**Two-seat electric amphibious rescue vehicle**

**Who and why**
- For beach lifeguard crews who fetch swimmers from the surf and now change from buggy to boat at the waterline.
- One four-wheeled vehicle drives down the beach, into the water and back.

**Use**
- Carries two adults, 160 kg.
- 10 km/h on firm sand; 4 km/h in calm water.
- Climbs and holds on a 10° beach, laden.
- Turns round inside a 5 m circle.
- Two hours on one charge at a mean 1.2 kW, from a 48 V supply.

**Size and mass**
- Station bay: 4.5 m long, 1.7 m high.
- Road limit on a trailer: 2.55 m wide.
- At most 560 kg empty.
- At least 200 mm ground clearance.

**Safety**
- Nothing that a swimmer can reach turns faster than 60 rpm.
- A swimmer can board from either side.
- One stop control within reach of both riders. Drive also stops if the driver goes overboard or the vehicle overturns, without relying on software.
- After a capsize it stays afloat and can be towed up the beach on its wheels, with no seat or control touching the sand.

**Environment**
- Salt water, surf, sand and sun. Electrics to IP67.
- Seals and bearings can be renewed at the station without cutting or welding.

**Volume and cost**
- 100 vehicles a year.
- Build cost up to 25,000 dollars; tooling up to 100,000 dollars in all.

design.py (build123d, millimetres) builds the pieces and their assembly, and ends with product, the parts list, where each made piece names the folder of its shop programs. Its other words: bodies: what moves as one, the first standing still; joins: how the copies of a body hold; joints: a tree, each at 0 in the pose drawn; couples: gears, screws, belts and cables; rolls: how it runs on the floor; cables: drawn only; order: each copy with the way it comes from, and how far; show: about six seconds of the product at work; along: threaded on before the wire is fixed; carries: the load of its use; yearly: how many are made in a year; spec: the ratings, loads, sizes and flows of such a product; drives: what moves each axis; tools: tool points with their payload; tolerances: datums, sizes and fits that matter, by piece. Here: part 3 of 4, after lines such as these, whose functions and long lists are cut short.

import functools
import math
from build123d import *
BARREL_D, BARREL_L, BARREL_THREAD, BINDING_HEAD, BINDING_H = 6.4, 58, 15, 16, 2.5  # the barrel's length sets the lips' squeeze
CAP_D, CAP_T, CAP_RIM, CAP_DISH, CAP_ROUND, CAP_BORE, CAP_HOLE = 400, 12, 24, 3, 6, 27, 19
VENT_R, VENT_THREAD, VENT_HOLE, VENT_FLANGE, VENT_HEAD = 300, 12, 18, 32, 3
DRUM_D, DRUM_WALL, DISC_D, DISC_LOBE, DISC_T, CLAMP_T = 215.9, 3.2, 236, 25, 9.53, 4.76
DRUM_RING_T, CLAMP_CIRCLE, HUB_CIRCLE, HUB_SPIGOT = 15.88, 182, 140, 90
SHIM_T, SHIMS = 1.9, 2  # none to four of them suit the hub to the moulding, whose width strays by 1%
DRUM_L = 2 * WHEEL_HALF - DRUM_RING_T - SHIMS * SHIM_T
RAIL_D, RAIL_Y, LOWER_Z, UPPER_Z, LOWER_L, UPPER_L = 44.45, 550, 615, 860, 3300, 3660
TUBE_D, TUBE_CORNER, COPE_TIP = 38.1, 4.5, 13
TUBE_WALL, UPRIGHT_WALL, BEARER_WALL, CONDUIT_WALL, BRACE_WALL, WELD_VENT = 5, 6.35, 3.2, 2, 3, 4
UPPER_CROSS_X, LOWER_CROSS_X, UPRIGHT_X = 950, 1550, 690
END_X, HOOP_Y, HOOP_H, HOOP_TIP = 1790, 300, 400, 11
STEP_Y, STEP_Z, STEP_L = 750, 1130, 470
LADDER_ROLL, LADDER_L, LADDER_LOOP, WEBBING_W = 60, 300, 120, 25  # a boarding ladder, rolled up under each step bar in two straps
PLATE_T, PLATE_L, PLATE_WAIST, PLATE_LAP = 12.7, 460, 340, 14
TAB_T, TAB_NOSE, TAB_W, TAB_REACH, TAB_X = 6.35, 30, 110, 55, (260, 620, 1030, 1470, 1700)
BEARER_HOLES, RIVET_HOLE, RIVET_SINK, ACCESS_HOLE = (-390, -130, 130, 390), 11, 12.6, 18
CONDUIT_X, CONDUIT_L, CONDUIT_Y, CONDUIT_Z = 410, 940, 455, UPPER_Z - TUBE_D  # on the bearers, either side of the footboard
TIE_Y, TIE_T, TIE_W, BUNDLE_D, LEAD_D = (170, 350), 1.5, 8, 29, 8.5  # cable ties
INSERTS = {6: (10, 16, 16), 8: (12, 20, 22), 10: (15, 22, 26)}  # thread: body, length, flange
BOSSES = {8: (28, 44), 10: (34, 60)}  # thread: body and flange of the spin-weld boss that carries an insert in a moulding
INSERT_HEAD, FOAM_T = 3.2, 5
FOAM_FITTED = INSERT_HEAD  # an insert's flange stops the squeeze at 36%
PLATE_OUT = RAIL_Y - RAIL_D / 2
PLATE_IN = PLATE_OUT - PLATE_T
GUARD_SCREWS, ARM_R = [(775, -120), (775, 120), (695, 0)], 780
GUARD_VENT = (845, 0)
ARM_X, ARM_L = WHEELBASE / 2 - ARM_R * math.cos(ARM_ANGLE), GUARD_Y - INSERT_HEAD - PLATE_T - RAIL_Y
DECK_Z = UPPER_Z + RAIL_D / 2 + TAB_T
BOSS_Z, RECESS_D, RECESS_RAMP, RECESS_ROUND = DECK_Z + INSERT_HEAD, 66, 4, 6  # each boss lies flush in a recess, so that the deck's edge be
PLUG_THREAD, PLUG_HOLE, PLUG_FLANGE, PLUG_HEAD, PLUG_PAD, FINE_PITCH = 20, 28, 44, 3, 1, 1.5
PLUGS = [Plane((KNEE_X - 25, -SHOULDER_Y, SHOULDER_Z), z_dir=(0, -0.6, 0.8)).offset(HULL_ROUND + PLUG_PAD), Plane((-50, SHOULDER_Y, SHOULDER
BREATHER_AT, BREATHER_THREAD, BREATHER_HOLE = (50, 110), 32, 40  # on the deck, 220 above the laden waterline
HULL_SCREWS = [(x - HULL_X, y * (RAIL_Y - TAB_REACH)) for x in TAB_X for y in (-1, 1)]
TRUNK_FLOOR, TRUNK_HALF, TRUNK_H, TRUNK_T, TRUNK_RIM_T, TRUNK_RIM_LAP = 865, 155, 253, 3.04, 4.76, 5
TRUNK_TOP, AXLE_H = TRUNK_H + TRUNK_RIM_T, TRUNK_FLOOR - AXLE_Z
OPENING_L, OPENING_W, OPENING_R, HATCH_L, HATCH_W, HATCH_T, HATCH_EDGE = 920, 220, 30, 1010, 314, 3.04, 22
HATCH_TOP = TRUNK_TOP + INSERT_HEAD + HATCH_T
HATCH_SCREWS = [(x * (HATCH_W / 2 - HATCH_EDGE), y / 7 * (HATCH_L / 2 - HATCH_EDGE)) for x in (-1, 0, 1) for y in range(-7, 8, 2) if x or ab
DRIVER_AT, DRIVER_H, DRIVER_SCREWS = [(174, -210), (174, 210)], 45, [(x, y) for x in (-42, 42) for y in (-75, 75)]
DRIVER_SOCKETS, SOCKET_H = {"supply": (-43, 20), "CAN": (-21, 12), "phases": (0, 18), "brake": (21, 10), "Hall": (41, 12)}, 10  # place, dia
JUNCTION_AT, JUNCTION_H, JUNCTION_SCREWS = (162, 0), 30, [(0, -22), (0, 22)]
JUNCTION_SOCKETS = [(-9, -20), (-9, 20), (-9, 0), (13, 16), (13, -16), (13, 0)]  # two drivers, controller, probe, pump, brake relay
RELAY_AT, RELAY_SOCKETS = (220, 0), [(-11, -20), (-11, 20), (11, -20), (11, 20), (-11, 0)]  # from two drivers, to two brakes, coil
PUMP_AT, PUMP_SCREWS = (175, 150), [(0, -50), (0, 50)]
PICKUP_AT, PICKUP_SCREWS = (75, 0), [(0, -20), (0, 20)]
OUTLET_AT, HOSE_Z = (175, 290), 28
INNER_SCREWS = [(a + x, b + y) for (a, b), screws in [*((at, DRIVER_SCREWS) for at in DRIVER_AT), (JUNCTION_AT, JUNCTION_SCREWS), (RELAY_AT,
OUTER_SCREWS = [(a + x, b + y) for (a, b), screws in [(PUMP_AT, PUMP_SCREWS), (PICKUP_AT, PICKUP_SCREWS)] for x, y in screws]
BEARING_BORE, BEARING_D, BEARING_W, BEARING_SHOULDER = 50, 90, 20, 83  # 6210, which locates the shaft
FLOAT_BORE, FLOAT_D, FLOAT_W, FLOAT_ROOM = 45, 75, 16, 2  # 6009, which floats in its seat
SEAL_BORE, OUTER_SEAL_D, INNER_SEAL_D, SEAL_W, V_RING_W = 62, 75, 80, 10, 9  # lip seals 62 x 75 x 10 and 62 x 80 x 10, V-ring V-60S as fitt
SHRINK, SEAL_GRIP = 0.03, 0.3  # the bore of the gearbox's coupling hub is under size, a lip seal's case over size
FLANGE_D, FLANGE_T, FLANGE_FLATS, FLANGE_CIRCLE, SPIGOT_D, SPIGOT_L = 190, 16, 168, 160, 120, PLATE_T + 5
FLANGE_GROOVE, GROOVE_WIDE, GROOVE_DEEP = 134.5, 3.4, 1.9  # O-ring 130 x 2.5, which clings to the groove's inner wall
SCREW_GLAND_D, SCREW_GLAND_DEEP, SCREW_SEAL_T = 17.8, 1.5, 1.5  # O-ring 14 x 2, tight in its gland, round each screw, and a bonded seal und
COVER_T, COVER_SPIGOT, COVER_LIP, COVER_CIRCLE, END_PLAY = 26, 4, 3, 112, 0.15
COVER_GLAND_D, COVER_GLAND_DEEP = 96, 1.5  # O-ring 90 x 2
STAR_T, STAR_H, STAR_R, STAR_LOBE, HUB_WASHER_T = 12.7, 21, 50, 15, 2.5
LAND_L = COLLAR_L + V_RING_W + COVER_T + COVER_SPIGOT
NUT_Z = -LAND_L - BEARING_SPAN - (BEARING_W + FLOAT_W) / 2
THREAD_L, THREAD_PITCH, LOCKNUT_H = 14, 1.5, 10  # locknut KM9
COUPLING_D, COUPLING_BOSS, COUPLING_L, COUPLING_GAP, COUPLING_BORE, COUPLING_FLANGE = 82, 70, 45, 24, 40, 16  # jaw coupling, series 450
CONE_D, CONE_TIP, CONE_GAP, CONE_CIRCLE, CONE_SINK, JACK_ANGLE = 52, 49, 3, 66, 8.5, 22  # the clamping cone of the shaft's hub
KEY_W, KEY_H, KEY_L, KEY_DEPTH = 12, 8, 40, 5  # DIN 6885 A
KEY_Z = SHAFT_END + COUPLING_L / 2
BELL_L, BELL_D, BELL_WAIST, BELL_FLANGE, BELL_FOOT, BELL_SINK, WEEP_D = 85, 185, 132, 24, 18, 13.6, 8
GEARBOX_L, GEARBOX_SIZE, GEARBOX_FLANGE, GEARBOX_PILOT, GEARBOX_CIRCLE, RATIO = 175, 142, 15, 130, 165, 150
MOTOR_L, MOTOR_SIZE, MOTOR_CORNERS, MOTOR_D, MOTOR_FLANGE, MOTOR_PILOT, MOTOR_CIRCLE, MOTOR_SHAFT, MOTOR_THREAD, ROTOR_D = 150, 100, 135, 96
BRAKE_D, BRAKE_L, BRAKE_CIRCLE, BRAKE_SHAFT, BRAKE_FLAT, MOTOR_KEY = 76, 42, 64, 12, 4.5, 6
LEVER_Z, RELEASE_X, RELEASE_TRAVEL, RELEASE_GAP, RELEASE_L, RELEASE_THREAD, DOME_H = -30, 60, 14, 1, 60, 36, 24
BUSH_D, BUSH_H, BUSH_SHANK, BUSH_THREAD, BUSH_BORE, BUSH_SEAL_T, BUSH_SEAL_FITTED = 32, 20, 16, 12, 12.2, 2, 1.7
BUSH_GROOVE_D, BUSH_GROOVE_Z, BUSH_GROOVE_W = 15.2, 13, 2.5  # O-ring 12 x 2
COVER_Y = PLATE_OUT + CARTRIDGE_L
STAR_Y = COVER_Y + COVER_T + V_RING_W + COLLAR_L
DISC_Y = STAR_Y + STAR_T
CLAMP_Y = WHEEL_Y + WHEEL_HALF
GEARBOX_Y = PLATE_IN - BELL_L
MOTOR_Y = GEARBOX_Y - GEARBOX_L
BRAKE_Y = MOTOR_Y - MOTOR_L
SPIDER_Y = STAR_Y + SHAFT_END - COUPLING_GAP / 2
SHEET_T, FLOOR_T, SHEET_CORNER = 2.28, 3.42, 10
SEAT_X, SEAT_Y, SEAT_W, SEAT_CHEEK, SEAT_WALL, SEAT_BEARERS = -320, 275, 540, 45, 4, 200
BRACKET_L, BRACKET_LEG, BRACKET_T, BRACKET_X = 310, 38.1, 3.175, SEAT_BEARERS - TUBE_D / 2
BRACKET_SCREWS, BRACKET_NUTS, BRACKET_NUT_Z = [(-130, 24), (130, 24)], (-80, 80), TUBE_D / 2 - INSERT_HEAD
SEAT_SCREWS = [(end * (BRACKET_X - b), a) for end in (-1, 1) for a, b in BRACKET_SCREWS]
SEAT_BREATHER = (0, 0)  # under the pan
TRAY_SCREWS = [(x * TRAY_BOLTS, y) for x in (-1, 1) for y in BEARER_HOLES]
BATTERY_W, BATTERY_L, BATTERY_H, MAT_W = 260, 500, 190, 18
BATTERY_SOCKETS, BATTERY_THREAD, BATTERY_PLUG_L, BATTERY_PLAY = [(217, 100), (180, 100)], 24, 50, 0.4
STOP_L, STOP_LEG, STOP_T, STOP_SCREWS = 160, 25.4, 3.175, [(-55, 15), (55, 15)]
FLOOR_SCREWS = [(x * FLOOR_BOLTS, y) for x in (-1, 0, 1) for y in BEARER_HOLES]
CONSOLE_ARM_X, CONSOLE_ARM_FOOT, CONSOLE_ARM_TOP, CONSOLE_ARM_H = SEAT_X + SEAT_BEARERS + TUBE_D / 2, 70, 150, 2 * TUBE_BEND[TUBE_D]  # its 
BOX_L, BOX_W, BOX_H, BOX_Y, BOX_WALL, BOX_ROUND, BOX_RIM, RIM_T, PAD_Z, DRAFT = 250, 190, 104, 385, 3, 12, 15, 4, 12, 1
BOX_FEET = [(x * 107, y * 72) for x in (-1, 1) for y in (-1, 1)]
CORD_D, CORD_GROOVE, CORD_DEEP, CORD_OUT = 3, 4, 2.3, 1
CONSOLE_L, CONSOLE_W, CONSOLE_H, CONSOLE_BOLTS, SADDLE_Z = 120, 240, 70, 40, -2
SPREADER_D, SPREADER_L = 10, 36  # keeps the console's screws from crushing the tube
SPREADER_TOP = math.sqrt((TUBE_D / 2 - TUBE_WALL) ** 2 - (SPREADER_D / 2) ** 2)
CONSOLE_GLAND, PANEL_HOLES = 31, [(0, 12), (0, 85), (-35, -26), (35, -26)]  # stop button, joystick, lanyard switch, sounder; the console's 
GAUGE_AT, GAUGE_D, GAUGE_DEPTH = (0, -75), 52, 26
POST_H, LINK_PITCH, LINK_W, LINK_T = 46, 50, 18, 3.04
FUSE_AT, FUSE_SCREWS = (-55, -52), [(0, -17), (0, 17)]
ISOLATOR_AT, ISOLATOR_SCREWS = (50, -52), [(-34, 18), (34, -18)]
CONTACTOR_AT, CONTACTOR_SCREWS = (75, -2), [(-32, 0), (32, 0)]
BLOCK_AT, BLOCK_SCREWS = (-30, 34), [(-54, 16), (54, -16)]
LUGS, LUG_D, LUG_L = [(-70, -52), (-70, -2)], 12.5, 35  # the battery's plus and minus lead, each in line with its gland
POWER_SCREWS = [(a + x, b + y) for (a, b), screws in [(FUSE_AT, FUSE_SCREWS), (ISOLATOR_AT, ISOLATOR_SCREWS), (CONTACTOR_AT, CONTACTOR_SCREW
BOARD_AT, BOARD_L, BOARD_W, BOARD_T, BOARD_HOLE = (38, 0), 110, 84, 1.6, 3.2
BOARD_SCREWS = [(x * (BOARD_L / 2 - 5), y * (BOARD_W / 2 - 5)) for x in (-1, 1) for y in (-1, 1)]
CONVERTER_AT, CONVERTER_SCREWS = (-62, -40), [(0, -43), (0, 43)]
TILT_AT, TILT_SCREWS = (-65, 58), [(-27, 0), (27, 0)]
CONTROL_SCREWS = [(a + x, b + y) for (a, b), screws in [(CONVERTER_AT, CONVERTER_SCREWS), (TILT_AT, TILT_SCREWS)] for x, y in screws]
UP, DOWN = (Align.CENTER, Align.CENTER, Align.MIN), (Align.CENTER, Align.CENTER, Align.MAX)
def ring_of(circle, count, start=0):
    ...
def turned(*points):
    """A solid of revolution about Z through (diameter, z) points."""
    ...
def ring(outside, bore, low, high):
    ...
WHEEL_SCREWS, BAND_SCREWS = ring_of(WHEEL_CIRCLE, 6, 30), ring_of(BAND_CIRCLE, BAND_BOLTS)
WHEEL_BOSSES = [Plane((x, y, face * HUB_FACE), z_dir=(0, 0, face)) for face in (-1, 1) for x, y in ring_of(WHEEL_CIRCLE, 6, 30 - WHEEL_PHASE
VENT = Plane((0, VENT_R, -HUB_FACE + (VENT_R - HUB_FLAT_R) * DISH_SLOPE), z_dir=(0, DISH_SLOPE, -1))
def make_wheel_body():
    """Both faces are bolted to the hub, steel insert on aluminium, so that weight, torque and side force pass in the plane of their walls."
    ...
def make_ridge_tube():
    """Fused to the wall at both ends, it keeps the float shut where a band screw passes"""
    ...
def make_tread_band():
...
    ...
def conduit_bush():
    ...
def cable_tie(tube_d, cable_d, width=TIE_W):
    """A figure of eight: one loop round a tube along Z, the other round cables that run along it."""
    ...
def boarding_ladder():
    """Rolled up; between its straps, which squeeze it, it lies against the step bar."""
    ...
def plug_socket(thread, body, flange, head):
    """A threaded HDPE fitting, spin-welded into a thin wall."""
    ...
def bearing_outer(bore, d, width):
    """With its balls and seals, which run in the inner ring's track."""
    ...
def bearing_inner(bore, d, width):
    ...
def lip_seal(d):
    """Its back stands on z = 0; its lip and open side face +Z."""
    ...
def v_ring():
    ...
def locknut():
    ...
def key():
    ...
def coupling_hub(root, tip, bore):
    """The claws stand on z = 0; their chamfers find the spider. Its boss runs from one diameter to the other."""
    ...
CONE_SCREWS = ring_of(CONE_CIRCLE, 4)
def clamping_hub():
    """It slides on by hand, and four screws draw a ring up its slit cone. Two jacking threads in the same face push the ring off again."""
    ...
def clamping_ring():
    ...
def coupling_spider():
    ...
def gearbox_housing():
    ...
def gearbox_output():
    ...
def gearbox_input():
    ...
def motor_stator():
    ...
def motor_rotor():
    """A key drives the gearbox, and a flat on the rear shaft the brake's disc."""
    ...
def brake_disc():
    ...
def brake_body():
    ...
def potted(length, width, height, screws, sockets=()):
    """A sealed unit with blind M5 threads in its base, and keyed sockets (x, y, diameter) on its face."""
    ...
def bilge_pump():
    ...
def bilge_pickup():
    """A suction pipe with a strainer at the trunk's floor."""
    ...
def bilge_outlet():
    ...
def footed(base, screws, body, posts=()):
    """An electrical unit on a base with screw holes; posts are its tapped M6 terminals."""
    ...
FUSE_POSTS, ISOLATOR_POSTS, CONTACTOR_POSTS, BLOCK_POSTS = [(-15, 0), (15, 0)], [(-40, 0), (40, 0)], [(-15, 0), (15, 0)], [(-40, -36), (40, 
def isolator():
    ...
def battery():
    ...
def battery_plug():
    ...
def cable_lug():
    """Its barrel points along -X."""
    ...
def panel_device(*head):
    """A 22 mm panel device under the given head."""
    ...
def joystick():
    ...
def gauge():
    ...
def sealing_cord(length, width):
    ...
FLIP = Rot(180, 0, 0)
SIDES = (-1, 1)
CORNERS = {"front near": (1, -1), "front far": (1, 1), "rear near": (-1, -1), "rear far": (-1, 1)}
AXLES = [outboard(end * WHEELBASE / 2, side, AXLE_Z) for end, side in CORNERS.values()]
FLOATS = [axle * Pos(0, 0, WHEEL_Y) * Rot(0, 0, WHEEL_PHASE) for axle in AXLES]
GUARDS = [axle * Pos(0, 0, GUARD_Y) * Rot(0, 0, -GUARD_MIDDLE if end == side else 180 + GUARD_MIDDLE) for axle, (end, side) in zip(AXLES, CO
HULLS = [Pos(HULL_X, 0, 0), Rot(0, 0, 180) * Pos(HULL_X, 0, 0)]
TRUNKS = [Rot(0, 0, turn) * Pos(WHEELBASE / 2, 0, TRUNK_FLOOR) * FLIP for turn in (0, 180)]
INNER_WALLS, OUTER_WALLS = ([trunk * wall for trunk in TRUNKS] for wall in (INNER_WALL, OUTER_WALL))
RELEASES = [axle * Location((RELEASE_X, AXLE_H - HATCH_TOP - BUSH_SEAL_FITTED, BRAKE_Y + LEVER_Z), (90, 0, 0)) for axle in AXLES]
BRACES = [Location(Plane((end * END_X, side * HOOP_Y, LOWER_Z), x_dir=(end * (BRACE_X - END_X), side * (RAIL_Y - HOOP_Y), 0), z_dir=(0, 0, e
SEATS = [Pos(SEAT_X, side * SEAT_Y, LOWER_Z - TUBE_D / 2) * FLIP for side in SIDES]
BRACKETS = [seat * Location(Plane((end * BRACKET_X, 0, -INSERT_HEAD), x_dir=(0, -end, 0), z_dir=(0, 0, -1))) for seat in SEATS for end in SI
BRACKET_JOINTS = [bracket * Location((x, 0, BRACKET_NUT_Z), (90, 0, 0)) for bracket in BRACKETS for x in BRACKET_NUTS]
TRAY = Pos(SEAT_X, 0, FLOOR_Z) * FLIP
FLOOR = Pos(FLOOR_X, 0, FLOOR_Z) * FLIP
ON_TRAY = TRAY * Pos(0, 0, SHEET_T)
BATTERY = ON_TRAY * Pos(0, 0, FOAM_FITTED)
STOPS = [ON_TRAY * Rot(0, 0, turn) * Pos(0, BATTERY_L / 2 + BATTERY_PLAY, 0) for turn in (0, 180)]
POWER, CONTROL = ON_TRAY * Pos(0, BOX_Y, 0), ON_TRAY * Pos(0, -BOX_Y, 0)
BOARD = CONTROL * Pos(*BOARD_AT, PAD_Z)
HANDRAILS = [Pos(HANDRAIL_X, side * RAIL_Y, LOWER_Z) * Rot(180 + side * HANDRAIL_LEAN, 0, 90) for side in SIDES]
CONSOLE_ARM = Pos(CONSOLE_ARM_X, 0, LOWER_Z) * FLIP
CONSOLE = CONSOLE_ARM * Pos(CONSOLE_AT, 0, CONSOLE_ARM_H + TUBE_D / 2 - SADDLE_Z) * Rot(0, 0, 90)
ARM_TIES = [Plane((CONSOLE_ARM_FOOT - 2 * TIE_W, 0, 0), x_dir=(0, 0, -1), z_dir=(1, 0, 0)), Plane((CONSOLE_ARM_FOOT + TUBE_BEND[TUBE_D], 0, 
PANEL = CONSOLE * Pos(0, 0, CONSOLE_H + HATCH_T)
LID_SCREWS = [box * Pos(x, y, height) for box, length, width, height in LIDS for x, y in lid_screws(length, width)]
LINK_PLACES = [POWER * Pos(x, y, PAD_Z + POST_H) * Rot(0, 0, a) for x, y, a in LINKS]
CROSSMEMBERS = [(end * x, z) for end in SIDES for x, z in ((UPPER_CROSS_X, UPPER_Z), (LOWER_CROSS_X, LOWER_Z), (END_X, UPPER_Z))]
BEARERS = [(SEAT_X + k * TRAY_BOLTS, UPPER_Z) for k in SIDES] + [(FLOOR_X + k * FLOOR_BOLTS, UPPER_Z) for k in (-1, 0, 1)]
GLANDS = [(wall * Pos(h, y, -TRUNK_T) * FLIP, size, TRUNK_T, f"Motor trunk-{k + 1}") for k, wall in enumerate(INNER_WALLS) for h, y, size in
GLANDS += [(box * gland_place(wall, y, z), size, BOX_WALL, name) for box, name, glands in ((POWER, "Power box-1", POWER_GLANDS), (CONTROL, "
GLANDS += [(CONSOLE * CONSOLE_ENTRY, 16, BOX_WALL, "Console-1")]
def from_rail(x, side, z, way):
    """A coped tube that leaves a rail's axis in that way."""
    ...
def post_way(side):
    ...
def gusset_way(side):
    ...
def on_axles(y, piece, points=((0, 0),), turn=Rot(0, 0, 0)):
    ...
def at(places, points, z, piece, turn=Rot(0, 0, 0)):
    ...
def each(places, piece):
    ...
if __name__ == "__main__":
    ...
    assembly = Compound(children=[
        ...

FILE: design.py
        *each([Rot(0, 0, turn) * Pos(0, -RAIL_Y, UPPER_Z) for turn in (0, 180)], make_hull_rail()),  # Hull rail
        *each([from_rail(x, -1, z, (0, 1, 0)) for x, z in CROSSMEMBERS], make_crossmember()),  # Crossmember
        *each([Pos(end * END_X, 0, UPPER_Z) * FLIP for end in SIDES], make_tow_hoop()),  # Tow hoop
        *each(BRACES, make_hoop_brace()),  # Hoop brace
        *each([from_rail(x, -1, z, (0, 1, 0)) for x, z in BEARERS], make_bearer()),  # Bearer
        *each([from_rail(SEAT_X + end * SEAT_BEARERS, -1, LOWER_Z, (0, 1, 0)) * Rot(90 - 90 * end, 0, 0) for end in SIDES], make_seat_bearer()),  # Seat bearer
        *each([from_rail(end * UPRIGHT_X, side, LOWER_Z, (0, 0, 1)) for side in SIDES for end in SIDES], make_upright()),  # Upright
        *on_axles(PLATE_IN, make_axle_plate()),  # Axle plate
        *each([hull * Pos(x, y, DECK_Z - TAB_T) * Rot(0, 0, 180 * (y < 0)) for hull in HULLS for x, y in HULL_SCREWS], make_hull_tab()),  # Hull tab
        *each([Pos(CONDUIT_X, side * CONDUIT_Y, CONDUIT_Z) for side in SIDES], make_conduit()),  # Conduit
        *each([from_rail(0, side, LOWER_Z, post_way(side)) for side in SIDES], make_step_post()),  # Step post
        *each([from_rail(0, side, UPPER_Z, gusset_way(side)) for side in SIDES], make_step_gusset()),  # Step gusset
        *each([Pos(0, side * STEP_Y, STEP_Z) for side in SIDES], make_step_bar()),  # Step bar
        *each([from_rail(end * ARM_X, side, LOWER_Z, (0, side, 0)) for end, side in CORNERS.values()], make_guard_arm()),  # Guard arm
        *at(GUARDS, [(0, 0)], -INSERT_HEAD - PLATE_T, make_guard_plate()),  # Guard plate
        *each(HANDRAILS, make_handrail()),  # Handrail
        CONSOLE_ARM * make_console_arm(),  # Console arm-1
        *each([Location((end * length / 2, side * y, z), (0, end * 90, 0)) for side in SIDES for length, y, z in ((LOWER_L, RAIL_Y, LOWER_Z), (UPPER_L, RAIL_Y, UPPER_Z), (STEP_L, STEP_Y, STEP_Z)) for end in SIDES], tube_plug(RAIL_D)),  # Tube plug

        CONSOLE_ARM * Location((CONSOLE_ARM_END, 0, CONSOLE_ARM_H), (0, -90, 0)) * tube_plug(TUBE_D),  # Arm plug-1
        *each([Location((CONDUIT_X + end * CONDUIT_L / 2, side * CONDUIT_Y, CONDUIT_Z), (0, end * 90, 0)) for side in SIDES for end in SIDES], conduit_bush()),  # Conduit bush
        *each([Plane((end * UPPER_CROSS_X, side * y, UPPER_Z), x_dir=(0, 0, -1), z_dir=(0, 1, 0)).location for end in SIDES for side in SIDES for y in TIE_Y], cable_tie(TUBE_D, BUNDLE_D)),  # Frame tie
        *each([Pos(0, side * STEP_Y, STEP_Z + (RAIL_D + LADDER_ROLL) / 2 + TIE_T) * Rot(0, 90, 0) for side in SIDES], boarding_ladder()),  # Boarding ladder
        *each([Plane((end * LADDER_LOOP, side * STEP_Y, STEP_Z), x_dir=(0, 0, 1), z_dir=(1, 0, 0)).location for side in SIDES for end in SIDES], cable_tie(RAIL_D, LADDER_ROLL, WEBBING_W)),  # Ladder strap
        *each([TRAY * Pos(x, y, 0) for x, y in TRAY_SCREWS] + [FLOOR * Pos(x, y, 0) for x, y in FLOOR_SCREWS] + BRACKET_JOINTS, turned((8, 0), (RIVET_SINK, 0), (RIVET_HOLE, (RIVET_HOLE - RIVET_SINK) / 2), (RIVET_HOLE, -16), (8, -16))),  # Rivet nut
        *each(GUARDS, make_splash_guard()),  # Splash guard
        *at(GUARDS, GUARD_SCREWS, 0, weld_boss(8), FLIP),  # Guard boss
        *at(GUARDS, GUARD_SCREWS, 0, sealed_insert(8), FLIP),  # Guard insert
        *at(GUARDS, [GUARD_VENT], 0, plug_socket(VENT_THREAD, VENT_HOLE, VENT_FLANGE, VENT_HEAD), FLIP),  # Guard vent socket
        *at(GUARDS, [GUARD_VENT], -VENT_HEAD, vent_plug(), FLIP),  # Guard vent
        *at(GUARDS, GUARD_SCREWS, -INSERT_HEAD - PLATE_T, cap_screw(8, 30), FLIP),  # Guard screw
        *each(HULLS, make_hull()),  # Hull
        *each([hull * plug.location for hull in HULLS for plug in PLUGS], plug_socket(PLUG_THREAD, PLUG_HOLE, PLUG_FLANGE, PLUG_HEAD)),  # Drain socket
        *each([hull * plug.offset(PLUG_HEAD).location for hull in HULLS for plug in PLUGS], socket_head(PLUG_THREAD, PLUG_THREAD, [(32, 0), (32, 3), (28, 6)], 8)),  # Drain plug
        *at(HULLS, [BREATHER_AT], DECK_Z, plug_socket(BREATHER_THREAD, BREATHER_HOLE, BOSSES[10][1], PLUG_HEAD), FLIP),  # Breather socket
        *at(HULLS, [BREATHER_AT], DECK_Z - PLUG_HEAD, breather_plug(), FLIP),  # Hull breather
        *at(HULLS, HULL_SCREWS, BOSS_Z, weld_boss(10), FLIP),  # Hull boss
        *at(HULLS, HULL_SCREWS, BOSS_Z, sealed_insert(10), FLIP),  # Hull insert
        *at(HULLS, HULL_SCREWS, DECK_Z - TAB_T, ring(25, 10.5, 0, 4), FLIP),  # Hull washer
        *at(HULLS, HULL_SCREWS, DECK_Z - TAB_T - 4, cap_screw(10, 25), FLIP),  # Hull screw
        *each(TRUNKS, make_motor_trunk()),  # Motor trunk
        *at(TRUNKS, [(0, 0)], TRUNK_H, make_trunk_rim()),  # Trunk rim
        *at(TRUNKS, HATCH_SCREWS, TRUNK_TOP, sealed_insert(6)),  # Hatch insert
        *at(TRUNKS, [(0, 0)], TRUNK_TOP + (FOAM_FITTED - FOAM_T) / 2, make_hatch_gasket()),  # Hatch gasket
        *at(TRUNKS, [(0, 0)], HATCH_TOP - HATCH_T, make_hatch()),  # Hatch
        *at(TRUNKS, HATCH_SCREWS, HATCH_TOP, socket_head(6, 16, [(13.6, 0), (13.6, 1.2), (10, 1.2), (4.6, 3.3)], 4)),  # Hatch screw
        *each(RELEASES, make_release_bush()),  # Release bush
        *at(RELEASES, [(0, 0)], -(BUSH_SEAL_T + BUSH_SEAL_FITTED) / 2, ring(30, 20, 0, BUSH_SEAL_T)),  # Bush seal
        *at(RELEASES, [(0, 0)], -BUSH_SEAL_FITTED - HATCH_T - 5, nut(20, 26, 5)),  # Bush nut
        *at(RELEASES, [(0, 0)], BUSH_GROOVE_Z + BUSH_GROOVE_W / 2, Torus((12 + BUSH_GROOVE_D) / 4, 2 / 2)),  # Release O-ring
        *at(RELEASES, [(0, 0)], BUSH_H + RELEASE_TRAVEL, thumb_screw()),  # Release screw
        *at(RELEASES, [(0, 0)], -BUSH_SHANK, dome_nut(), FLIP),  # Release nut
        *at(INNER_WALLS, DRIVER_AT, 0, potted(110, 180, DRIVER_H, DRIVER_SCREWS, [(x, 0, d) for x, d in DRIVER_SOCKETS.values()])),  # Motor driver
        *at(INNER_WALLS, [JUNCTION_AT], 0, potted(50, 64, JUNCTION_H, JUNCTION_SCREWS, [(x, y, 12) for x, y in JUNCTION_SOCKETS])),  # Junction block
        *at(INNER_WALLS, [RELAY_AT], 0, potted(50, 64, JUNCTION_H, JUNCTION_SCREWS, [(x, y, 12) for x, y in RELAY_SOCKETS])),  # Brake relay
        *at(OUTER_WALLS, [PUMP_AT], 0, bilge_pump()),  # Bilge pump
        *at(OUTER_WALLS, [PICKUP_AT], 0, bilge_pickup()),  # Leak probe
        *each([wall * Pos(h, y, -TRUNK_T) * FLIP for walls, screws in ((INNER_WALLS, INNER_SCREWS), (OUTER_WALLS, OUTER_SCREWS)) for wall in walls for h, y in screws], button_screw(5, 12)),  # Unit screw
        *at(OUTER_WALLS, [OUTLET_AT], 0, bilge_outlet()),  # Bilge outlet
        *at(OUTER_WALLS, [OUTLET_AT], -TRUNK_T, nut(20, 26, 5), FLIP),  # Outlet nut
        *each([place for place, size, _, _ in GLANDS if size == 20], gland(20)),  # Gland M20
        *each([place * Pos(0, 0, -wall - 5) for place, size, wall, _ in GLANDS if size == 20], nut(20, 24, 5)),  # Gland nut M20
        *each([place for place, size, _, _ in GLANDS if size == 16], gland(16)),  # Gland M16
        *each([place * Pos(0, 0, -wall - 5) for place, size, wall, _ in GLANDS if size == 16], nut(16, 20, 5)),  # Gland nut M16
        *on_axles(PLATE_OUT, make_bearing_cartridge()),  # Bearing cartridge
        *on_axles(PLATE_OUT + GROOVE_DEEP / 2, Torus(FLANGE_GROOVE / 2, 2.5 / 2)),  # Flange O-ring
        *on_axles(PLATE_OUT + SCREW_GLAND_DEEP / 2, Torus(SCREW_GLAND_D / 2 - 1, 2 / 2), FLANGE_SCREWS + BELL_SCREWS),  # Screw O-ring
        *on_axles(PLATE_OUT + FLANGE_T, ring(20, 12.7, 0, SCREW_SEAL_T), FLANGE_SCREWS),  # Cartridge washer
        *on_axles(PLATE_OUT + FLANGE_T + SCREW_SEAL_T, cap_screw(12, 50), FLANGE_SCREWS),  # Cartridge screw
        *on_axles(PLATE_OUT + SHOULDER_AT, bearing_outer(BEARING_BORE, BEARING_D, BEARING_W)),  # Bearing outer ring
        *on_axles(PLATE_OUT + SHOULDER_AT, bearing_inner(BEARING_BORE, BEARING_D, BEARING_W)),  # Bearing inner ring
        *on_axles(PLATE_OUT + FLOAT_AT, bearing_outer(FLOAT_BORE, FLOAT_D, FLOAT_W)),  # Floating outer ring
        *on_axles(PLATE_OUT + FLOAT_AT, bearing_inner(FLOAT_BORE, FLOAT_D, FLOAT_W)),  # Floating inner ring
        *on_axles(PLATE_OUT + FLOAT_AT + FLOAT_W, make_bearing_spacer()),  # Bearing spacer
        *on_axles(STAR_Y - LAND_L, make_seal_sleeve()),  # Seal sleeve
        *on_axles(STAR_Y - LAND_L + SLEEVE_GROOVE_Z + SLEEVE_GROOVE_W / 2, Torus((SEAT_D + SLEEVE_GROOVE_D) / 4, 2 / 2)),  # Sleeve O-ring
        *on_axles(COVER_Y, make_seal_cover()),  # Seal cover
        *on_axles(COVER_Y - COVER_GLAND_DEEP / 2, Torus(BEARING_D / 2 + 1, 2 / 2)),  # Cover O-ring
        *on_axles(COVER_Y + COVER_T, cap_screw(6, 35), COVER_SCREWS),  # Cover screw
        *on_axles(COVER_Y, grease_nipple(), turn=NIPPLE.location),  # Grease nipple
        *on_axles(COVER_Y + OUTER_SEAL_Z, lip_seal(OUTER_SEAL_D)),  # Lip seal
        *on_axles(COVER_Y + INNER_SEAL_Z, lip_seal(INNER_SEAL_D)),  # Inner lip seal
        *on_axles(COVER_Y + COVER_T, v_ring()),  # Sand excluder
        *on_axles(STAR_Y, make_stub_shaft()),  # Stub shaft
        *on_axles(STAR_Y + NUT_Z - LOCKNUT_H, locknut()),  # Shaft locknut
        *on_axles(STAR_Y + KEY_Z, key(), [(COUPLING_BORE / 2 - KEY_DEPTH, 0)]),  # Shaft key
        *on_axles(SPIDER_Y + COUPLING_GAP / 2, clamping_hub(), turn=FLIP),  # Shaft coupling hub
        *on_axles(SPIDER_Y + COUPLING_GAP / 2, clamping_ring(), turn=FLIP),  # Coupling clamp ring
        *on_axles(SPIDER_Y + COUPLING_GAP / 2 + CONE_SINK, cap_screw(8, 30), CONE_SCREWS, FLIP),  # Coupling screw
        *on_axles(SPIDER_Y - COUPLING_GAP / 2, coupling_spider()),  # Coupling spider
        *on_axles(SPIDER_Y - COUPLING_GAP / 2, coupling_hub(COUPLING_BOSS, COUPLING_BOSS, COUPLING_BORE - SHRINK), turn=Rot(0, 0, 45)),  # Gearbox coupling hub
        *on_axles(PLATE_IN, make_gearbox_bell()),  # Gearbox bell
        *on_axles(PLATE_OUT - (BELL_SINK - 2.24 * 6) / 2, sunk_screw(6, 25), BELL_SCREWS),  # Bell screw
        *on_axles(GEARBOX_Y, gearbox_housing()),  # Gearbox housing
        *on_axles(GEARBOX_Y, gearbox_output(), turn=Rot(0, 0, 45)),  # Gearbox output
        *on_axles(GEARBOX_Y, gearbox_input()),  # Gearbox input
        *on_axles(GEARBOX_Y - GEARBOX_FLANGE, cap_screw(10, 35), GEARBOX_SCREWS, FLIP),  # Gearbox screw
        *on_axles(MOTOR_Y, motor_stator()),  # Motor stator
        *on_axles(MOTOR_Y, motor_rotor()),  # Motor rotor
        *on_axles(MOTOR_Y - MOTOR_FLANGE, cap_screw(8, 25), ring_of(MOTOR_CIRCLE, 4, 45), FLIP),  # Motor screw
        *on_axles(BRAKE_Y, brake_body()),  # Brake body
        *on_axles(BRAKE_Y, brake_disc()),  # Brake disc
        *on_axles(BRAKE_Y - BRAKE_L, cap_screw(4, 50), ring_of(BRAKE_CIRCLE, 3, 30), FLIP),  # Brake screw
        *on_axles(DISC_Y, make_hub_disc()),  # Hub disc
        *on_axles(DISC_Y + DISC_T, make_hub_drum()),  # Hub drum
        *on_axles(DISC_Y + DISC_T + DRUM_L, make_drum_ring()),  # Drum ring
        *each([axle * Pos(0, 0, CLAMP_Y - (SHIMS - k) * SHIM_T) for axle in AXLES for k in range(SHIMS)], make_hub_shim()),  # Hub shim
        *on_axles(DISC_Y + DISC_T, ring(24, 13, 0, HUB_WASHER_T), HUB_SCREWS),  # Hub washer
        *on_axles(DISC_Y + DISC_T + HUB_WASHER_T, cap_screw(12, 25), HUB_SCREWS),  # Hub screw
        *each(FLOATS, make_wheel_body()),  # Wheel body
        *each([wheel * boss.location for wheel in FLOATS for boss in WHEEL_BOSSES], weld_boss(10)),  # Wheel boss
        *each([wheel * boss.location for wheel in FLOATS for boss in WHEEL_BOSSES], sealed_insert(10)),  # Wheel insert
        *each([wheel * boss.offset(INSERT_HEAD + (CLAMP_T if boss.z_dir.Z > 0 else DISC_T)).location for wheel in FLOATS for boss in WHEEL_BOSSES], button_screw(10, 25)),  # Wheel screw
        *each([wheel * VENT.location for wheel in FLOATS], plug_socket(VENT_THREAD, VENT_HOLE, VENT_FLANGE, VENT_HEAD)),  # Vent socket
        *each([wheel * VENT.offset(VENT_HEAD).location for wheel in FLOATS], vent_plug()),  # Wheel vent
        *at(FLOATS, BAND_SCREWS, 0, make_ridge_tube()),  # Ridge tube
        *each(FLOATS, make_tread_band()),  # Tread band
        *at(FLOATS, BAND_SCREWS, BARREL_L / 2, binding_barrel()),  # Band barrel
        *at(FLOATS, BAND_SCREWS, -BARREL_L / 2, socket_head(5, 12, BINDING_OUTLINE, 3), FLIP),  # Band screw
        *on_axles(CLAMP_Y, make_clamp_disc()),  # Clamp disc
        *on_axles(CLAMP_Y + CLAMP_T, button_screw(10, 25), ring_of(CLAMP_CIRCLE, 6)),  # Clamp screw
        *on_axles(CLAMP_Y + CLAMP_T, sealed_insert(10)),  # Cap insert
        *on_axles(CLAMP_Y + CLAMP_T, make_centre_cap()),  # Centre cap
        *on_axles(CLAMP_Y + CLAMP_T + CAP_T - CAP_DISH, ring(60, 10.5, 0, 3)),  # Cap washer
        *on_axles(CLAMP_Y + CLAMP_T + CAP_T - CAP_DISH + 3, button_screw(10, 25)),  # Cap screw
        TRAY * make_battery_tray(),  # Battery tray-1
        *each([ON_TRAY * Pos(x, y, SHEET_T * (abs(y) < BATTERY_L / 2)) for x, y in TRAY_SCREWS] + [FLOOR * Pos(x, y, FLOOR_T) for x, y in FLOOR_SCREWS] + [joint * Pos(0, 0, BEARER_WALL) for joint in BRACKET_JOINTS], button_screw(8, 16)),  # Deck screw
        ON_TRAY * Pos(0, 0, (FOAM_FITTED - FOAM_T) / 2) * make_battery_mat(),  # Battery mat-1
        BATTERY * battery(),  # Battery-1
        *each([BATTERY * Location((-BATTERY_W / 2, y, z), (0, -90, 0)) for y, z in BATTERY_SOCKETS], battery_plug()),  # Battery plug
        *at([ON_TRAY], [(0, y) for y in BEARER_HOLES[1:3]], 0, make_battery_strap()),  # Battery strap
        *each(STOPS, make_battery_stop()),  # Battery stop
        *at(STOPS, STOP_SCREWS, -SHEET_T, button_screw(6, 16), FLIP),  # Stop screw
        *at(STOPS, STOP_SCREWS, STOP_T, nut(6, 10, 5.2, 1.8)),  # Stop nut
        POWER * make_power_box(),  # Power box-1
        POWER * Pos(*FUSE_AT, PAD_Z) * footed((76, 44), FUSE_SCREWS, Box(72, 24, 36, align=UP), FUSE_POSTS),  # Main fuse-1
        POWER * Pos(*ISOLATOR_AT, PAD_Z) * isolator(),  # Isolator-1
        POWER * Pos(*ISOLATOR_AT, BOX_H - (FOAM_FITTED + FOAM_T) / 2) * ring(46, 32, 0, FOAM_T),  # Isolator seal-1
        POWER * Pos(*CONTACTOR_AT, PAD_Z) * footed((76, 20), CONTACTOR_SCREWS, Cylinder(25, 40, align=UP), CONTACTOR_POSTS),  # Contactor-1
        POWER * Pos(*BLOCK_AT, PAD_Z) * footed((120, 92), BLOCK_SCREWS, Box(96, 92, 38, align=UP), BLOCK_POSTS),  # Fuse block-1
        *each(LINK_PLACES, make_bus_bar()),  # Bus bar
        *at([POWER], LUGS, PAD_Z + POST_H, cable_lug()),  # Cable lug
        *each([link * Pos(end * LINK_PITCH / 2, 0, LINK_T) for link in LINK_PLACES for end in SIDES] + [POWER * Pos(x, y, PAD_Z + POST_H + LINK_T) for x, y in LUGS], cap_screw(6, 12)),  # Terminal screw
        CONTROL * make_control_box(),  # Control box-1
        BOARD * make_controller_board(),  # Controller board-1
        *at([BOARD], BOARD_SCREWS, BOARD_T, tapping_screw(2.9, 9.5)),  # Board screw
        CONTROL * Pos(*CONVERTER_AT, PAD_Z) * footed((74, 98), CONVERTER_SCREWS, Box(74, 74, 32, align=UP)),  # Converter-1
        CONTROL * Pos(*TILT_AT, PAD_Z) * footed((66, 30), TILT_SCREWS, Box(42, 30, 22, align=UP)),  # Tilt switch-1
        *each([POWER * Pos(x, y, PAD_Z + 4) for x, y in POWER_SCREWS] + [CONTROL * Pos(x, y, PAD_Z + 4) for x, y in CONTROL_SCREWS], tapping_screw(4.2, 13)),  # Pad screw
        *at([POWER, CONTROL], BOX_FEET, 0, ring(7, 6, -8, 0), FLIP),  # Box insert
        *at([POWER, CONTROL], BOX_FEET, -SHEET_T, button_screw(6, 10), FLIP),  # Box screw
        *at([POWER, CONTROL], [(0, 0)], BOX_H - CORD_DEEP / 2, sealing_cord(BOX_L, BOX_W)),  # Box seal
        POWER * Pos(0, 0, BOX_H) * make_power_box_lid(),  # Power box lid-1
        CONTROL * Pos(0, 0, BOX_H) * make_control_box_lid(),  # Control box lid-1
        *each(LID_SCREWS, ring(5, 4, -8, 0)),  # Lid insert
        *at(LID_SCREWS, [(0, 0)], HATCH_T, button_screw(4, 10)),  # Lid screw
        FLOOR * make_footboard(),  # Footboard-1
        *each([CONSOLE_ARM * tie.location for tie in ARM_TIES], cable_tie(TUBE_D + 0.1, LEAD_D)),  # Arm tie
        CONSOLE * make_console(),  # Console-1
        *at([CONSOLE], [(0, side * CONSOLE_BOLTS) for side in SIDES], SADDLE_Z, ring(7, 6, -8, 0), FLIP),  # Console insert
        *at([CONSOLE_ARM], CONSOLE_SCREWS, CONSOLE_ARM_H + SPREADER_TOP, ring(SPREADER_D, 6.4, -SPREADER_L, 0)),  # Console spacer
        *at([CONSOLE_ARM], CONSOLE_SCREWS, CONSOLE_ARM_H + SPREADER_TOP - SPREADER_L, cap_screw(6, 50), FLIP),  # Console screw
        CONSOLE * Pos(0, 0, CONSOLE_H - CORD_DEEP / 2) * sealing_cord(CONSOLE_L, CONSOLE_W),  # Console seal-1
        CONSOLE * Pos(0, 0, CONSOLE_H) * make_console_panel(),  # Console panel-1
        PANEL * Pos(*PANEL_HOLES[0]) * panel_device((30, 0), (30, 14), (22, 14), (22, 22), (40, 24), (40, 32), (28, 37)),  # Stop button-1
        PANEL * JOYSTICK * joystick(),  # Joystick-1
        PANEL * Pos(*PANEL_HOLES[2]) * panel_device((30, 0), (30, 8), (14, 8), (14, 14), (24, 14), (24, 20)),  # Lanyard switch-1
        PANEL * Pos(*PANEL_HOLES[3]) * panel_device((30, 0), (30, 8), (26, 11)),  # Sounder-1
        PANEL * Pos(*GAUGE_AT) * gauge(),  # Battery gauge-1
        PANEL * Pos(*GAUGE_AT, -HATCH_T - 8) * ring(60, GAUGE_D, 0, 8),  # Gauge nut-1
        *at([PANEL], PANEL_HOLES, -HATCH_T - 5, nut(22, 28, 5)),  # Panel nut
        *each(SEATS, make_seat()),  # Seat
        *at(SEATS, SEAT_SCREWS, 0, weld_boss(8), FLIP),  # Seat boss

        *at(SEATS, SEAT_SCREWS, 0, sealed_insert(8), FLIP),  # Seat insert
        *at(SEATS, [SEAT_BREATHER], 0, plug_socket(BREATHER_THREAD, BREATHER_HOLE, BOSSES[10][1], PLUG_HEAD), FLIP),  # Seat breather socket
        *at(SEATS, [SEAT_BREATHER], -PLUG_HEAD, breather_plug(), FLIP),  # Seat breather
        *each(BRACKETS, make_seat_bracket()),  # Seat bracket
        *at(BRACKETS, BRACKET_SCREWS, BRACKET_T, ring(24, 8.4, 0, 2)),  # Seat washer
        *at(BRACKETS, BRACKET_SCREWS, BRACKET_T + 2, cap_screw(8, 20)),  # Seat screw
    ])


# ---- The product

ALUMINIUM, SHEET, STAINLESS = "aluminium 6061-T6", "aluminium 5052-H32", "stainless steel 316"
FRAME_PAINT = "#c3d9cb paint"
MADE = [
    (ALUMINIUM, FRAME_PAINT, ["Seat rail", "Hull rail", "Crossmember", "Bearer", "Seat bearer", "Upright", "Axle plate", "Hull tab", "Conduit", "Step post", "Step gusset", "Step bar", "Guard arm", "Guard plate", "Handrail", "Console arm", "Tow hoop", "Hoop brace"]),
    (SHEET, FRAME_PAINT, ["Motor trunk", "Trunk rim"]),
    (ALUMINIUM, "aluminium", ["Bearing cartridge", "Bearing spacer", "Seal cover", "Gearbox bell", "Hub disc", "Hub drum", "Drum ring", "Hub shim", "Clamp disc", "Battery stop", "Seat bracket"]),
    (STAINLESS, "stainless steel", ["Stub shaft"]),
    (STAINLESS, "chrome", ["Seal sleeve"]),
    ("acetal (POM)", "black plastic", ["Release bush"]),
    (SHEET, "#26282b paint", ["Hatch", "Battery tray", "Battery strap", "Footboard", "Power box lid", "Control box lid", "Console panel"]),
    ("HDPE", "#ff8a05 plastic", ["Wheel body", "Ridge tube"]),
    ("HDPE", "#565b69 plastic", ["Hull"]),
    ("HDPE", "#74b356 plastic", ["Splash guard"]),
    ("HDPE", "#2c2b30 plastic", ["Centre cap"]),
    ("HDPE", "#383e3f plastic", ["Seat"]),
    ("rubber EPDM", "black rubber", ["Tread band"]),
    ("foam", "black foam", ["Hatch gasket", "Battery mat"]),  # closed-cell EPDM
    ("PC-ABS V0", "#26282b plastic", ["Power box", "Control box", "Console"]),
    ("copper", "tin", ["Bus bar"]),
    ("FR4", "green", ["Controller board"]),
]


def thread(male, d, pitch, z0, z1, places=((0, 0),)):
    return [{"male": male, "d": d, "pitch": pitch, "from": [x, y, z0], "to": [x, y, z1]} for x, y in places]


def bought(name, material, finish, grams=None, threads=None):
    return {"bought": name, "material": material, "finish": finish, **({"grams": grams} if grams else {}), **({"threads": threads} if threads else {})}


def a4(name, grams=None, threads=None):
    return bought(name, STAINLESS, "stainless steel", grams, threads)


def locked(name, threads=None):
    return a4(f"{name}, thread lock", threads=threads)


def high_tensile(name):
    """For joints in the dry trunks that pass a wheel's torque."""
    return bought(f"{name}, class 12.9, zinc flake, thread lock", "alloy steel 42CrMo4", "zinc steel")


def patched(name, threads=None):
    """For screws that are undone often, or lie in PC-ABS, which liquid locking compounds crack."""
    return a4(f"{name}, self-locking nylon patch", threads=threads)


def black(name, grams, threads=None, material="PA6"):
    return bought(name, material, "black plastic", grams, threads)


def rubber(name, grams=None):
    return bought(name, "rubber NBR", "black rubber", grams)


def insert(size, name="closed-end rivet nut M{}, knurled, large flange with seal"):
    return a4(name.format(size), threads=thread(False, size, {6: 1, 8: 1.25, 10: 1.5}[size], INSERT_HEAD, 1.5 - INSERTS[size][1]))


def weld_fitting(size, finish, head=PLUG_HEAD):
    return bought(f"spin-weld fitting M{size} x 1.5", "HDPE", finish, threads=thread(False, size, FINE_PITCH, head, head - min(size, 20)))


def terminals(posts):
    return thread(False, 6, 1, POST_H, POST_H - 12, posts)


BEARING = "deep groove ball bearing 6210-2RS, 50 x 90 x 20, stainless, clearance C3"
FLOATING = "deep groove ball bearing 6009-2RS, 45 x 75 x 16, stainless, clearance C3"
BEARING_STEEL = "stainless steel 420"
GEARBOX = "planetary gearbox, size 142, three stages, 150:1, 650 N m rated, 1300 N m peak, keyed input"
MOTOR = "brushless motor 48 V 1500 W, 6000 rpm at most, 4.8 N m rated to half that speed, 14 N m peak, 100 mm frame, with Hall encoder and thermistor"
BRAKE = "spring-applied brake 4 N m, 48 V 15 W, with swivel hand release and release switch"
CLAMPING_HUB = "jaw coupling hub, series 450, with conical clamping ring and jacking threads, bore 40 H7 with keyway"
WELD_BOSS = "spin-weld boss with a moulded-in closed stainless insert M{}"
BOUGHT = {
    "Tube plug": bought("soft ribbed tube plug 44.5 x 5", "TPE", FRAME_PAINT.replace("paint", "plastic"), 12),
    "Conduit bush": black("soft ribbed grommet bush for tube 38 x 2", 6, material="TPE"),
    "Frame tie": black("double-loop cable tie 8 wide, UV-stable, for tube 38", 4), "Arm tie": black("double-loop cable tie 8 wide, UV-stable, for tube 38", 4),
    "Arm plug": bought("soft ribbed tube plug 38 x 5", "TPE", FRAME_PAINT.replace("paint", "plastic"), 9),
    "Boarding ladder": black("webbing boarding ladder, two rungs 250 and 500 under its bar, with two eyes for its straps", 700),
    "Ladder strap": black("webbing strap 25 wide, one loop sewn for tube 44 and through the ladder's eye, the other of hook-and-loop with a pull tab", 50),
    "Rivet nut": a4("countersunk rivet nut M8", threads=thread(False, 8, 1.25, 0, -16)),
    "Guard insert": insert(8, WELD_BOSS), "Seat insert": insert(8, WELD_BOSS), "Hull insert": insert(10, WELD_BOSS), "Wheel insert": insert(10, WELD_BOSS), "Cap insert": insert(10), "Hatch insert": insert(6),
    **{name: bought(WELD_BOSS.format(size), "HDPE", "black plastic") for name, size in (("Guard boss", 8), ("Seat boss", 8), ("Hull boss", 10), ("Wheel boss", 10))},
    "Guard screw": locked("ISO4762 M8x30"), "Seat screw": patched("ISO4762 M8x20"), "Seat washer": a4("large washer ISO 7093 8.4 x 24 x 2"),
    "Drain socket": weld_fitting(PLUG_THREAD, "#565b69 plastic"), "Breather socket": weld_fitting(BREATHER_THREAD, "#565b69 plastic"),
    "Drain plug": a4("drain plug M20 x 1.5 with O-ring", 45, thread(True, PLUG_THREAD, FINE_PITCH, 0, -PLUG_THREAD)),
    "Seat breather socket": weld_fitting(BREATHER_THREAD, "#383e3f plastic"),
    **{name: black("pressure vent plug M32 x 1.5 with membrane and O-ring, 16 l/min at 1.2 kPa, IP68", 20, thread(True, BREATHER_THREAD, FINE_PITCH, 0, -12), "PC") for name in ("Hull breather", "Seat breather")},
    "Hull washer": a4("heavy washer DIN 7349 10.5 x 25 x 4"), "Hull screw": locked("ISO4762 M10x25"),
    "Release screw": bought("thumb screw M12 x 60 with rosette knob, plain shank", STAINLESS, "red plastic", 80, thread(True, 12, 1.75, RELEASE_THREAD - RELEASE_L, -RELEASE_L)),
    "Release nut": locked("DIN1587 M12"), "Release O-ring": rubber("ORING 12x2"),
    "Bush seal": bought("flat sealing washer 20 x 30 x 2", "rubber EPDM", "black rubber"), "Bush nut": black("locknut M20 x 1.5, 26 across flats", 3, thread(False, 20, 1.5, 0, 5)),
    "Hatch screw": patched("flanged button screw ISO 7380-2 M6x16", threads=thread(True, 6, 1, 0, -16)),
    "Motor driver": bought("potted brushless motor driver 48 V (bears 80), 50 A rated, 80 A peak in the phases, supply limited to 35 A, field weakening, CAN, safe torque off input, brake output, IP67", ALUMINIUM, "aluminium", 1000, thread(False, 5, 0.8, 0, 12, DRIVER_SCREWS)),
    "Bilge pump": black("self-priming diaphragm bilge pump 12 V 18 W", 550, thread(False, 5, 0.8, 0, 12, PUMP_SCREWS)),
    "Leak probe": black("conductive leak probe with suction pipe and strainer", 180, thread(False, 5, 0.8, 0, 12, PICKUP_SCREWS)),
    "Junction block": black("sealed junction block, six keyed sockets, IP67", 90, thread(False, 5, 0.8, 0, 12, JUNCTION_SCREWS)),
    "Brake relay": black("sealed safety relay, coil 12 V 0.7 W, two force-guided make contacts 60 V 2 A with varistors, keyed sockets, IP67", 110, thread(False, 5, 0.8, 0, 12, JUNCTION_SCREWS)),
    "Unit screw": patched("sealing button screw M5x12 with an O-ring under its head", thread(True, 5, 0.8, 0, -12)),
    "Bilge outlet": black("elbow skin fitting M20 with gasket and non-return valve", 25, thread(True, 20, 1.5, 0, -14)),
    "Outlet nut": black("locknut M20 x 1.5, 26 across flats", 3, thread(False, 20, 1.5, 0, 5)),
    "Gland M20": black("cable gland M20 x 1.5 for 7 to 13 mm, with O-ring, IP68", 12, thread(True, 20, 1.5, 0, -10)),
    "Gland nut M20": black("gland locknut M20 x 1.5", 2, thread(False, 20, 1.5, 0, 5)),
    "Gland M16": black("cable gland M16 x 1.5 for 5 to 10 mm, with O-ring and membrane breather vent, IP68", 8, thread(True, 16, 1.5, 0, -10)),
    "Gland nut M16": black("gland locknut M16 x 1.5", 2, thread(False, 16, 1.5, 0, 5)),
    "Flange O-ring": rubber("ORING 130x2.5"), "Cover O-ring": rubber("ORING 90x2"), "Sleeve O-ring": rubber("ORING 50x2"), "Screw O-ring": rubber("ORING 14x2"),
    "Cartridge washer": a4("bonded sealing washer 12.7 x 20 x 1.5"), "Hub washer": a4("ISO7089 M12"),
    "Cartridge screw": locked("ISO4762 M12x50"), "Cover screw": locked("ISO4762 M6x35"), "Bell screw": locked("ISO10642 M6x25"),
    "Bearing outer ring": bought(BEARING, BEARING_STEEL, "stainless steel", 300), "Bearing inner ring": bought(BEARING, BEARING_STEEL, "stainless steel", 160),
    "Floating outer ring": bought(FLOATING, BEARING_STEEL, "stainless steel", 160), "Floating inner ring": bought(FLOATING, BEARING_STEEL, "stainless steel", 90),
    "Lip seal": rubber("rotary shaft lip seal 62 x 75 x 10, stainless spring", 22), "Inner lip seal": rubber("rotary shaft lip seal 62 x 80 x 10, stainless spring", 28), "Sand excluder": rubber("V-ring seal V-60S", 10),
    "Grease nipple": a4("grease nipple DIN 71412 A M6", 3, thread(True, 6, 1, 0, -5.5)),
    "Shaft locknut": a4("self-locking bearing locknut KM9, M45 x 1.5", 120, thread(False, FLOAT_BORE, THREAD_PITCH, 0, LOCKNUT_H)),
    "Shaft key": a4("parallel key DIN 6885 A 12 x 8 x 40"),
    "Shaft coupling hub": bought(CLAMPING_HUB, "steel C45", "zinc steel", 770), "Coupling screw": high_tensile("ISO4762 M8x30"),
    "Coupling clamp ring": bought(CLAMPING_HUB, "alloy steel 42CrMo4", "zinc steel", 630, thread(False, 8, 1.25, -COUPLING_FLANGE - CONE_GAP, -COUPLING_L, CONE_SCREWS)),
    "Gearbox coupling hub": bought("jaw coupling hub, series 450, bore 40 P7 with keyway and puller holes", "steel C45", "zinc steel", 1270),
    "Coupling spider": bought("jaw coupling spider, series 450, 64 Shore D, 660 N m rated, 1350 N m peak", "TPU", "green plastic", 60),
    "Gearbox housing": bought(GEARBOX, "alloy steel 42CrMo4", "black paint", 9200, thread(False, 8, 1.25, -GEARBOX_L, MOTOR_THREAD - GEARBOX_L, ring_of(MOTOR_CIRCLE, 4, 45))),
    "Gearbox output": bought(GEARBOX, "alloy steel 42CrMo4", "steel", 5200),
    "Gearbox input": bought(GEARBOX, "alloy steel 42CrMo4", "steel", 600),
    "Gearbox screw": high_tensile("ISO4762 M10x35"),  # at 30 kN each they hold 1,480 N m by friction
    "Motor screw": locked("ISO4762 M8x25"), "Brake screw": locked("ISO4762 M4x50"),
    "Motor stator": bought(MOTOR, ALUMINIUM, "black paint", 3000, thread(False, 4, 0.7, -MOTOR_L, 11 - MOTOR_L, ring_of(BRAKE_CIRCLE, 3, 30))),
    "Motor rotor": bought(MOTOR, "steel C45", "steel", 1400),
    "Brake body": bought(BRAKE, "steel C45", "zinc steel", 800), "Brake disc": bought(BRAKE, "steel C45", "steel", 100),
    "Hub screw": locked("ISO4762 M12x25"), "Clamp screw": locked("ISO7380 M10x25"), "Wheel screw": locked("ISO7380 M10x25"), "Cap screw": locked("ISO7380 M10x25"),
    "Cap washer": a4("fender washer 10.5 x 60 x 3"),
    "Band barrel": bought("binding barrel 6.4 x 58, M5, low head 16, black", STAINLESS, "blackened steel", threads=thread(False, 5, 0.8, -BARREL_L, BARREL_THREAD - BARREL_L)),
    "Band screw": bought("binding screw M5x12, low head 16, black, self-locking nylon patch", STAINLESS, "blackened steel", threads=thread(True, 5, 0.8, 0, -12)),
    "Vent socket": weld_fitting(VENT_THREAD, "#ff8a05 plastic", VENT_HEAD), "Guard vent socket": weld_fitting(VENT_THREAD, "#74b356 plastic", VENT_HEAD),
    **{name: bought("pressure vent plug M12 x 1.5 with membrane and O-ring", "acetal (POM)", finish, 4, thread(True, VENT_THREAD, FINE_PITCH, 0, -VENT_THREAD)) for name, finish in (("Wheel vent", "#ff8a05 plastic"), ("Guard vent", "black plastic"))},
    "Box insert": {"bought": "INSERT M6x8"}, "Deck screw": patched("ISO7380 M8x16"), "Stop screw": a4("ISO7380 M6x16"), "Stop nut": a4("ISO7040 M6"),
    "Battery": bought("sealed LiFePO4 battery pack 48 V 60 Ah with BMS protection 180 A, internal fuse, thermistor and touch-safe sockets, IP67", ALUMINIUM, "black paint", 27000,
                      [{"male": True, "d": BATTERY_THREAD, "pitch": 1.5, "from": [-BATTERY_W / 2, y, z], "to": [-BATTERY_W / 2 - 12, y, z]} for y, z in BATTERY_SOCKETS]),
    "Battery plug": black("keyed touch-safe single-pole battery plug 200 A for 35 mm2, screw locking, IP67", 70, thread(False, BATTERY_THREAD, 1.5, 0, 13)),
    "Cable lug": bought("tubular cable lug 35 mm2 for M6", "copper", "tin", 16),
    "Main fuse": black("bolt-down fuse 175 A 58 V in its holder", 120, terminals(FUSE_POSTS)),
    "Isolator": bought("battery isolator switch 48 V 200 A, IP67", "PA6", "red plastic", 280, terminals(ISOLATOR_POSTS)),
    "Isolator seal": bought("closed-cell EPDM foam washer 32 x 46 x 5", "foam", "black foam", 1),
    "Contactor": black("sealed contactor 48 V 200 A, coil 12 V 3 W, with precharge relay and resistor", 400, terminals(CONTACTOR_POSTS)),
    "Fuse block": black("fuse block 58 V, four fuses 40 A on its bus, one fuse 7.5 A fed apart, with minus bus", 420, terminals(BLOCK_POSTS)),
    "Terminal screw": patched("ISO4762 M6x12"), "Box screw": patched("ISO7380 M6x10"),
    "Board screw": a4("TAPPING 2.9x9.5"), "Pad screw": a4("TAPPING 4.2x13"),
    "Converter": bought("potted DC-DC converter 48 V to 12 V 15 A, fused", ALUMINIUM, "aluminium", 290),
    "Tilt switch": black("tilt sensor switch, opens at 45 degrees, 12 V 2 A", 45),
    **{name: bought(f"endless O-ring cord 3 x {length}, 50 Shore A", "silicone", "black rubber", grams) for name, length, grams in (("Box seal", 860, 8), ("Console seal", 700, 6))},
    "Lid insert": {"bought": "INSERT M4x8"}, "Lid screw": patched("ISO7380 M4x10"),
    "Console insert": {"bought": "INSERT M6x8"}, "Console spacer": a4("spacer sleeve 10 x 6.4 x 36"), "Console screw": patched("ISO4762 M6x50"),
    "Stop button": bought("emergency stop mushroom button 22 mm, IP67", "PA6", "red plastic", 60, thread(True, 22, 1, 0, -14)),
    "Joystick": black("two-axis Hall joystick 22 mm, keyed, output 10 to 90% of its supply, IP67", 130, thread(True, 22, 1, 0, -14)),
    "Lanyard switch": bought("lanyard kill switch 22 mm, IP67", "PA6", "red plastic", 45, thread(True, 22, 1, 0, -14)),
    "Sounder": black("panel piezo sounder 22 mm, 12 V 20 mA, 95 dB, IP67", 25, thread(True, 22, 1, 0, -14)),
    "Battery gauge": black("CAN battery gauge 52 mm with charge bar and four warning lamps, 12 V 1 W, IP67", 90, thread(True, GAUGE_D, 2, 0, -GAUGE_DEPTH)),
    "Gauge nut": black("knurled ring nut M52 x 2", 7, thread(False, GAUGE_D, 2, 0, 8)),
    "Panel nut": black("panel nut M22 x 1", 3, thread(False, 22, 1, 0, 5)),
}


def of(name, k=0, count=1):
    """The k-th set of so many copies of a piece."""
    return [f"{name}-{k * count + i + 1}" for i in range(count)]


def one(name, k=0):
    return f"{name}-{k + 1}"


def way(place, local=(0, 0, 1)):
    return [round(v, 6) for v in (place * Pos(*local)).position - place.position]


def put(copies, side=None, travel=60, **more):
    return {"put": [copies] if isinstance(copies, str) else copies, **({"from": list(side), "travel": travel} if side else {}), **more}


def join(kind, copies, *hosts):
    joins.extend([copy, host, kind] for copy in ([copies] if isinstance(copies, str) else copies) for host in hosts)


def group(name, *steps):
    return {"group": name, "steps": list(steps)}


def gland_steps(host):
    """The glands of one trunk or box, each with its locknut."""
    steps = []
    for size in GLAND_CABLE:
        for k, (place, _, _, name) in enumerate(g for g in GLANDS if g[1] == size):
            if name == host:
                steps += [put(one(f"Gland M{size}", k), way(place), 20), put(one(f"Gland nut M{size}", k), way(place, (0, 0, -1)), 8)]
    return steps


ABOVE, BELOW = (0, 0, 1), (0, 0, -1)
joins, order, joints, couples, drives, bodies = [], [], [], [], [], {"frame": ["Seat rail-1"]}

# The frame is TIG welded: two side trusses, then what lies between them. It is drilled and powder coated before plugs and rivet nuts go in.
CROSS = [(one(name, k), z) for name, places in (("Crossmember", CROSSMEMBERS), ("Bearer", BEARERS)) for k, (_, z) in enumerate(places)] + [(copy, LOWER_Z) for copy in of("Seat bearer", 0, 2)]
for s, side in enumerate(SIDES):
    lower, upper = one("Seat rail", s), one("Hull rail", s)
    ends = [k for k, corner in enumerate(CORNERS.values()) if corner[1] == side]
    plates, arms, guard_plates, braces = ([one(name, k) for k in ends] for name in ("Axle plate", "Guard arm", "Guard plate", "Hoop brace"))
    tabs = [one("Hull tab", h * len(HULL_SCREWS) + k) for h, hull in enumerate(HULLS) for k, (x, y) in enumerate(HULL_SCREWS) if (hull * Pos(x, y)).position.Y * side > 0]
    post, gusset, bar = one("Step post", s), one("Step gusset", s), one("Step bar", s)
    join("weld", of("Upright", s, 2) + plates, lower, upper)
    join("weld", tabs + [gusset], upper)
    join("weld", arms + braces + [post, one("Handrail", s)], lower)
    join("weld", [gusset, bar], post)
    join("weld", one("Conduit", s), *of("Bearer", 0, 5)[2:])
    for arm, plate in zip(arms, guard_plates):
        join("weld", plate, arm)
    for copy, z in CROSS:
        join("weld", copy, lower if z == LOWER_Z else upper)
    out, inward = (0, side, 0), (0, -side, 0)
    order.append(group(f"side truss {s + 1}", put(lower), put(of("Upright", s, 2), ABOVE), put(upper, ABOVE), put(tabs, ABOVE), put(plates, inward), put(one("Handrail", s), way(HANDRAILS[s])), put(gusset, gusset_way(side)), put(post, post_way(side)), put(bar, post_way(side)), put(arms, out), put(guard_plates, out)))
for h in range(2):  # each trunk's seams are welded all round, and leak-tested
    join("weld", one("Trunk rim", h), one("Motor trunk", h))
    join("weld", [one("Motor trunk", h), one("Trunk rim", h)], *of("Axle plate", h, 2))
    order.append(group(f"trunk {h + 1}", put(one("Motor trunk", h)), put(one("Trunk rim", h), BELOW)))
order += [put("@side truss 1"), put([copy for copy, _ in CROSS], (0, 1, 0)), put("@trunk 1", (0, 1, 0)), put("@trunk 2", (0, 1, 0)), put("@side truss 2", (0, 1, 0)), put(of("Conduit", 0, 2), BELOW)]
for k, host in enumerate(one(name, s) for s in range(2) for name in ("Seat rail", "Hull rail", "Step bar")):
    join("press", of("Tube plug", k, 2), host)
order += [*(put(one("Hoop brace", k), way(brace, (-1, 0, 0))) for k, brace in enumerate(BRACES)), put(of("Tow hoop", 0, 2), BELOW, 280), put("Console arm-1", (1, 0, 0)), put("Arm plug-1", (-1, 0, 0), 30)]
join("weld", "Console arm-1", "Seat bearer-2")
join("press", "Arm plug-1", "Console arm-1")
for k, end in enumerate(SIDES):
    order.append(put(of("Tube plug", 0, 12)[k::2] + of("Conduit bush", 0, 4)[k::2], (end, 0, 0), 30))
    join("press", of("Conduit bush", k, 2), one("Conduit", k))
    join("weld", one("Tow hoop", k), one("Crossmember", CROSSMEMBERS.index((end * END_X, UPPER_Z))), *of("Hoop brace", 1 - k, 2))
for k in range(5):
    join("crimp", of("Rivet nut", k, 4), one("Bearer", k))
order.append(put(of("Rivet nut", 0, 20), BELOW, 30))

# What the trunks' walls carry
for h, end in enumerate((1, -1)):
    trunk, inserts = one("Motor trunk", h), of("Hatch insert", h, len(HATCH_SCREWS))
    join("crimp", inserts, one("Trunk rim", h))
    inner_screws, outer_screws = of("Unit screw", h, len(INNER_SCREWS)), of("Unit screw", 0, 2 * len(INNER_SCREWS) + (h + 1) * len(OUTER_SCREWS))[-len(OUTER_SCREWS):]
    order += [put(inserts, BELOW, 30), *gland_steps(trunk), put(of("Motor driver", h, 2) + [one("Junction block", h), one("Brake relay", h)], path=[[end * 50, 0, 0], [0, 0, -200]]), put(inner_screws, (-end, 0, 0), 20),
              put([one(name, h) for name in ("Bilge pump", "Leak probe", "Bilge outlet")], path=[[-end * 65, 0, 0], [0, 0, -280]]), put(outer_screws + [one("Outlet nut", h)], (end, 0, 0), 20)]
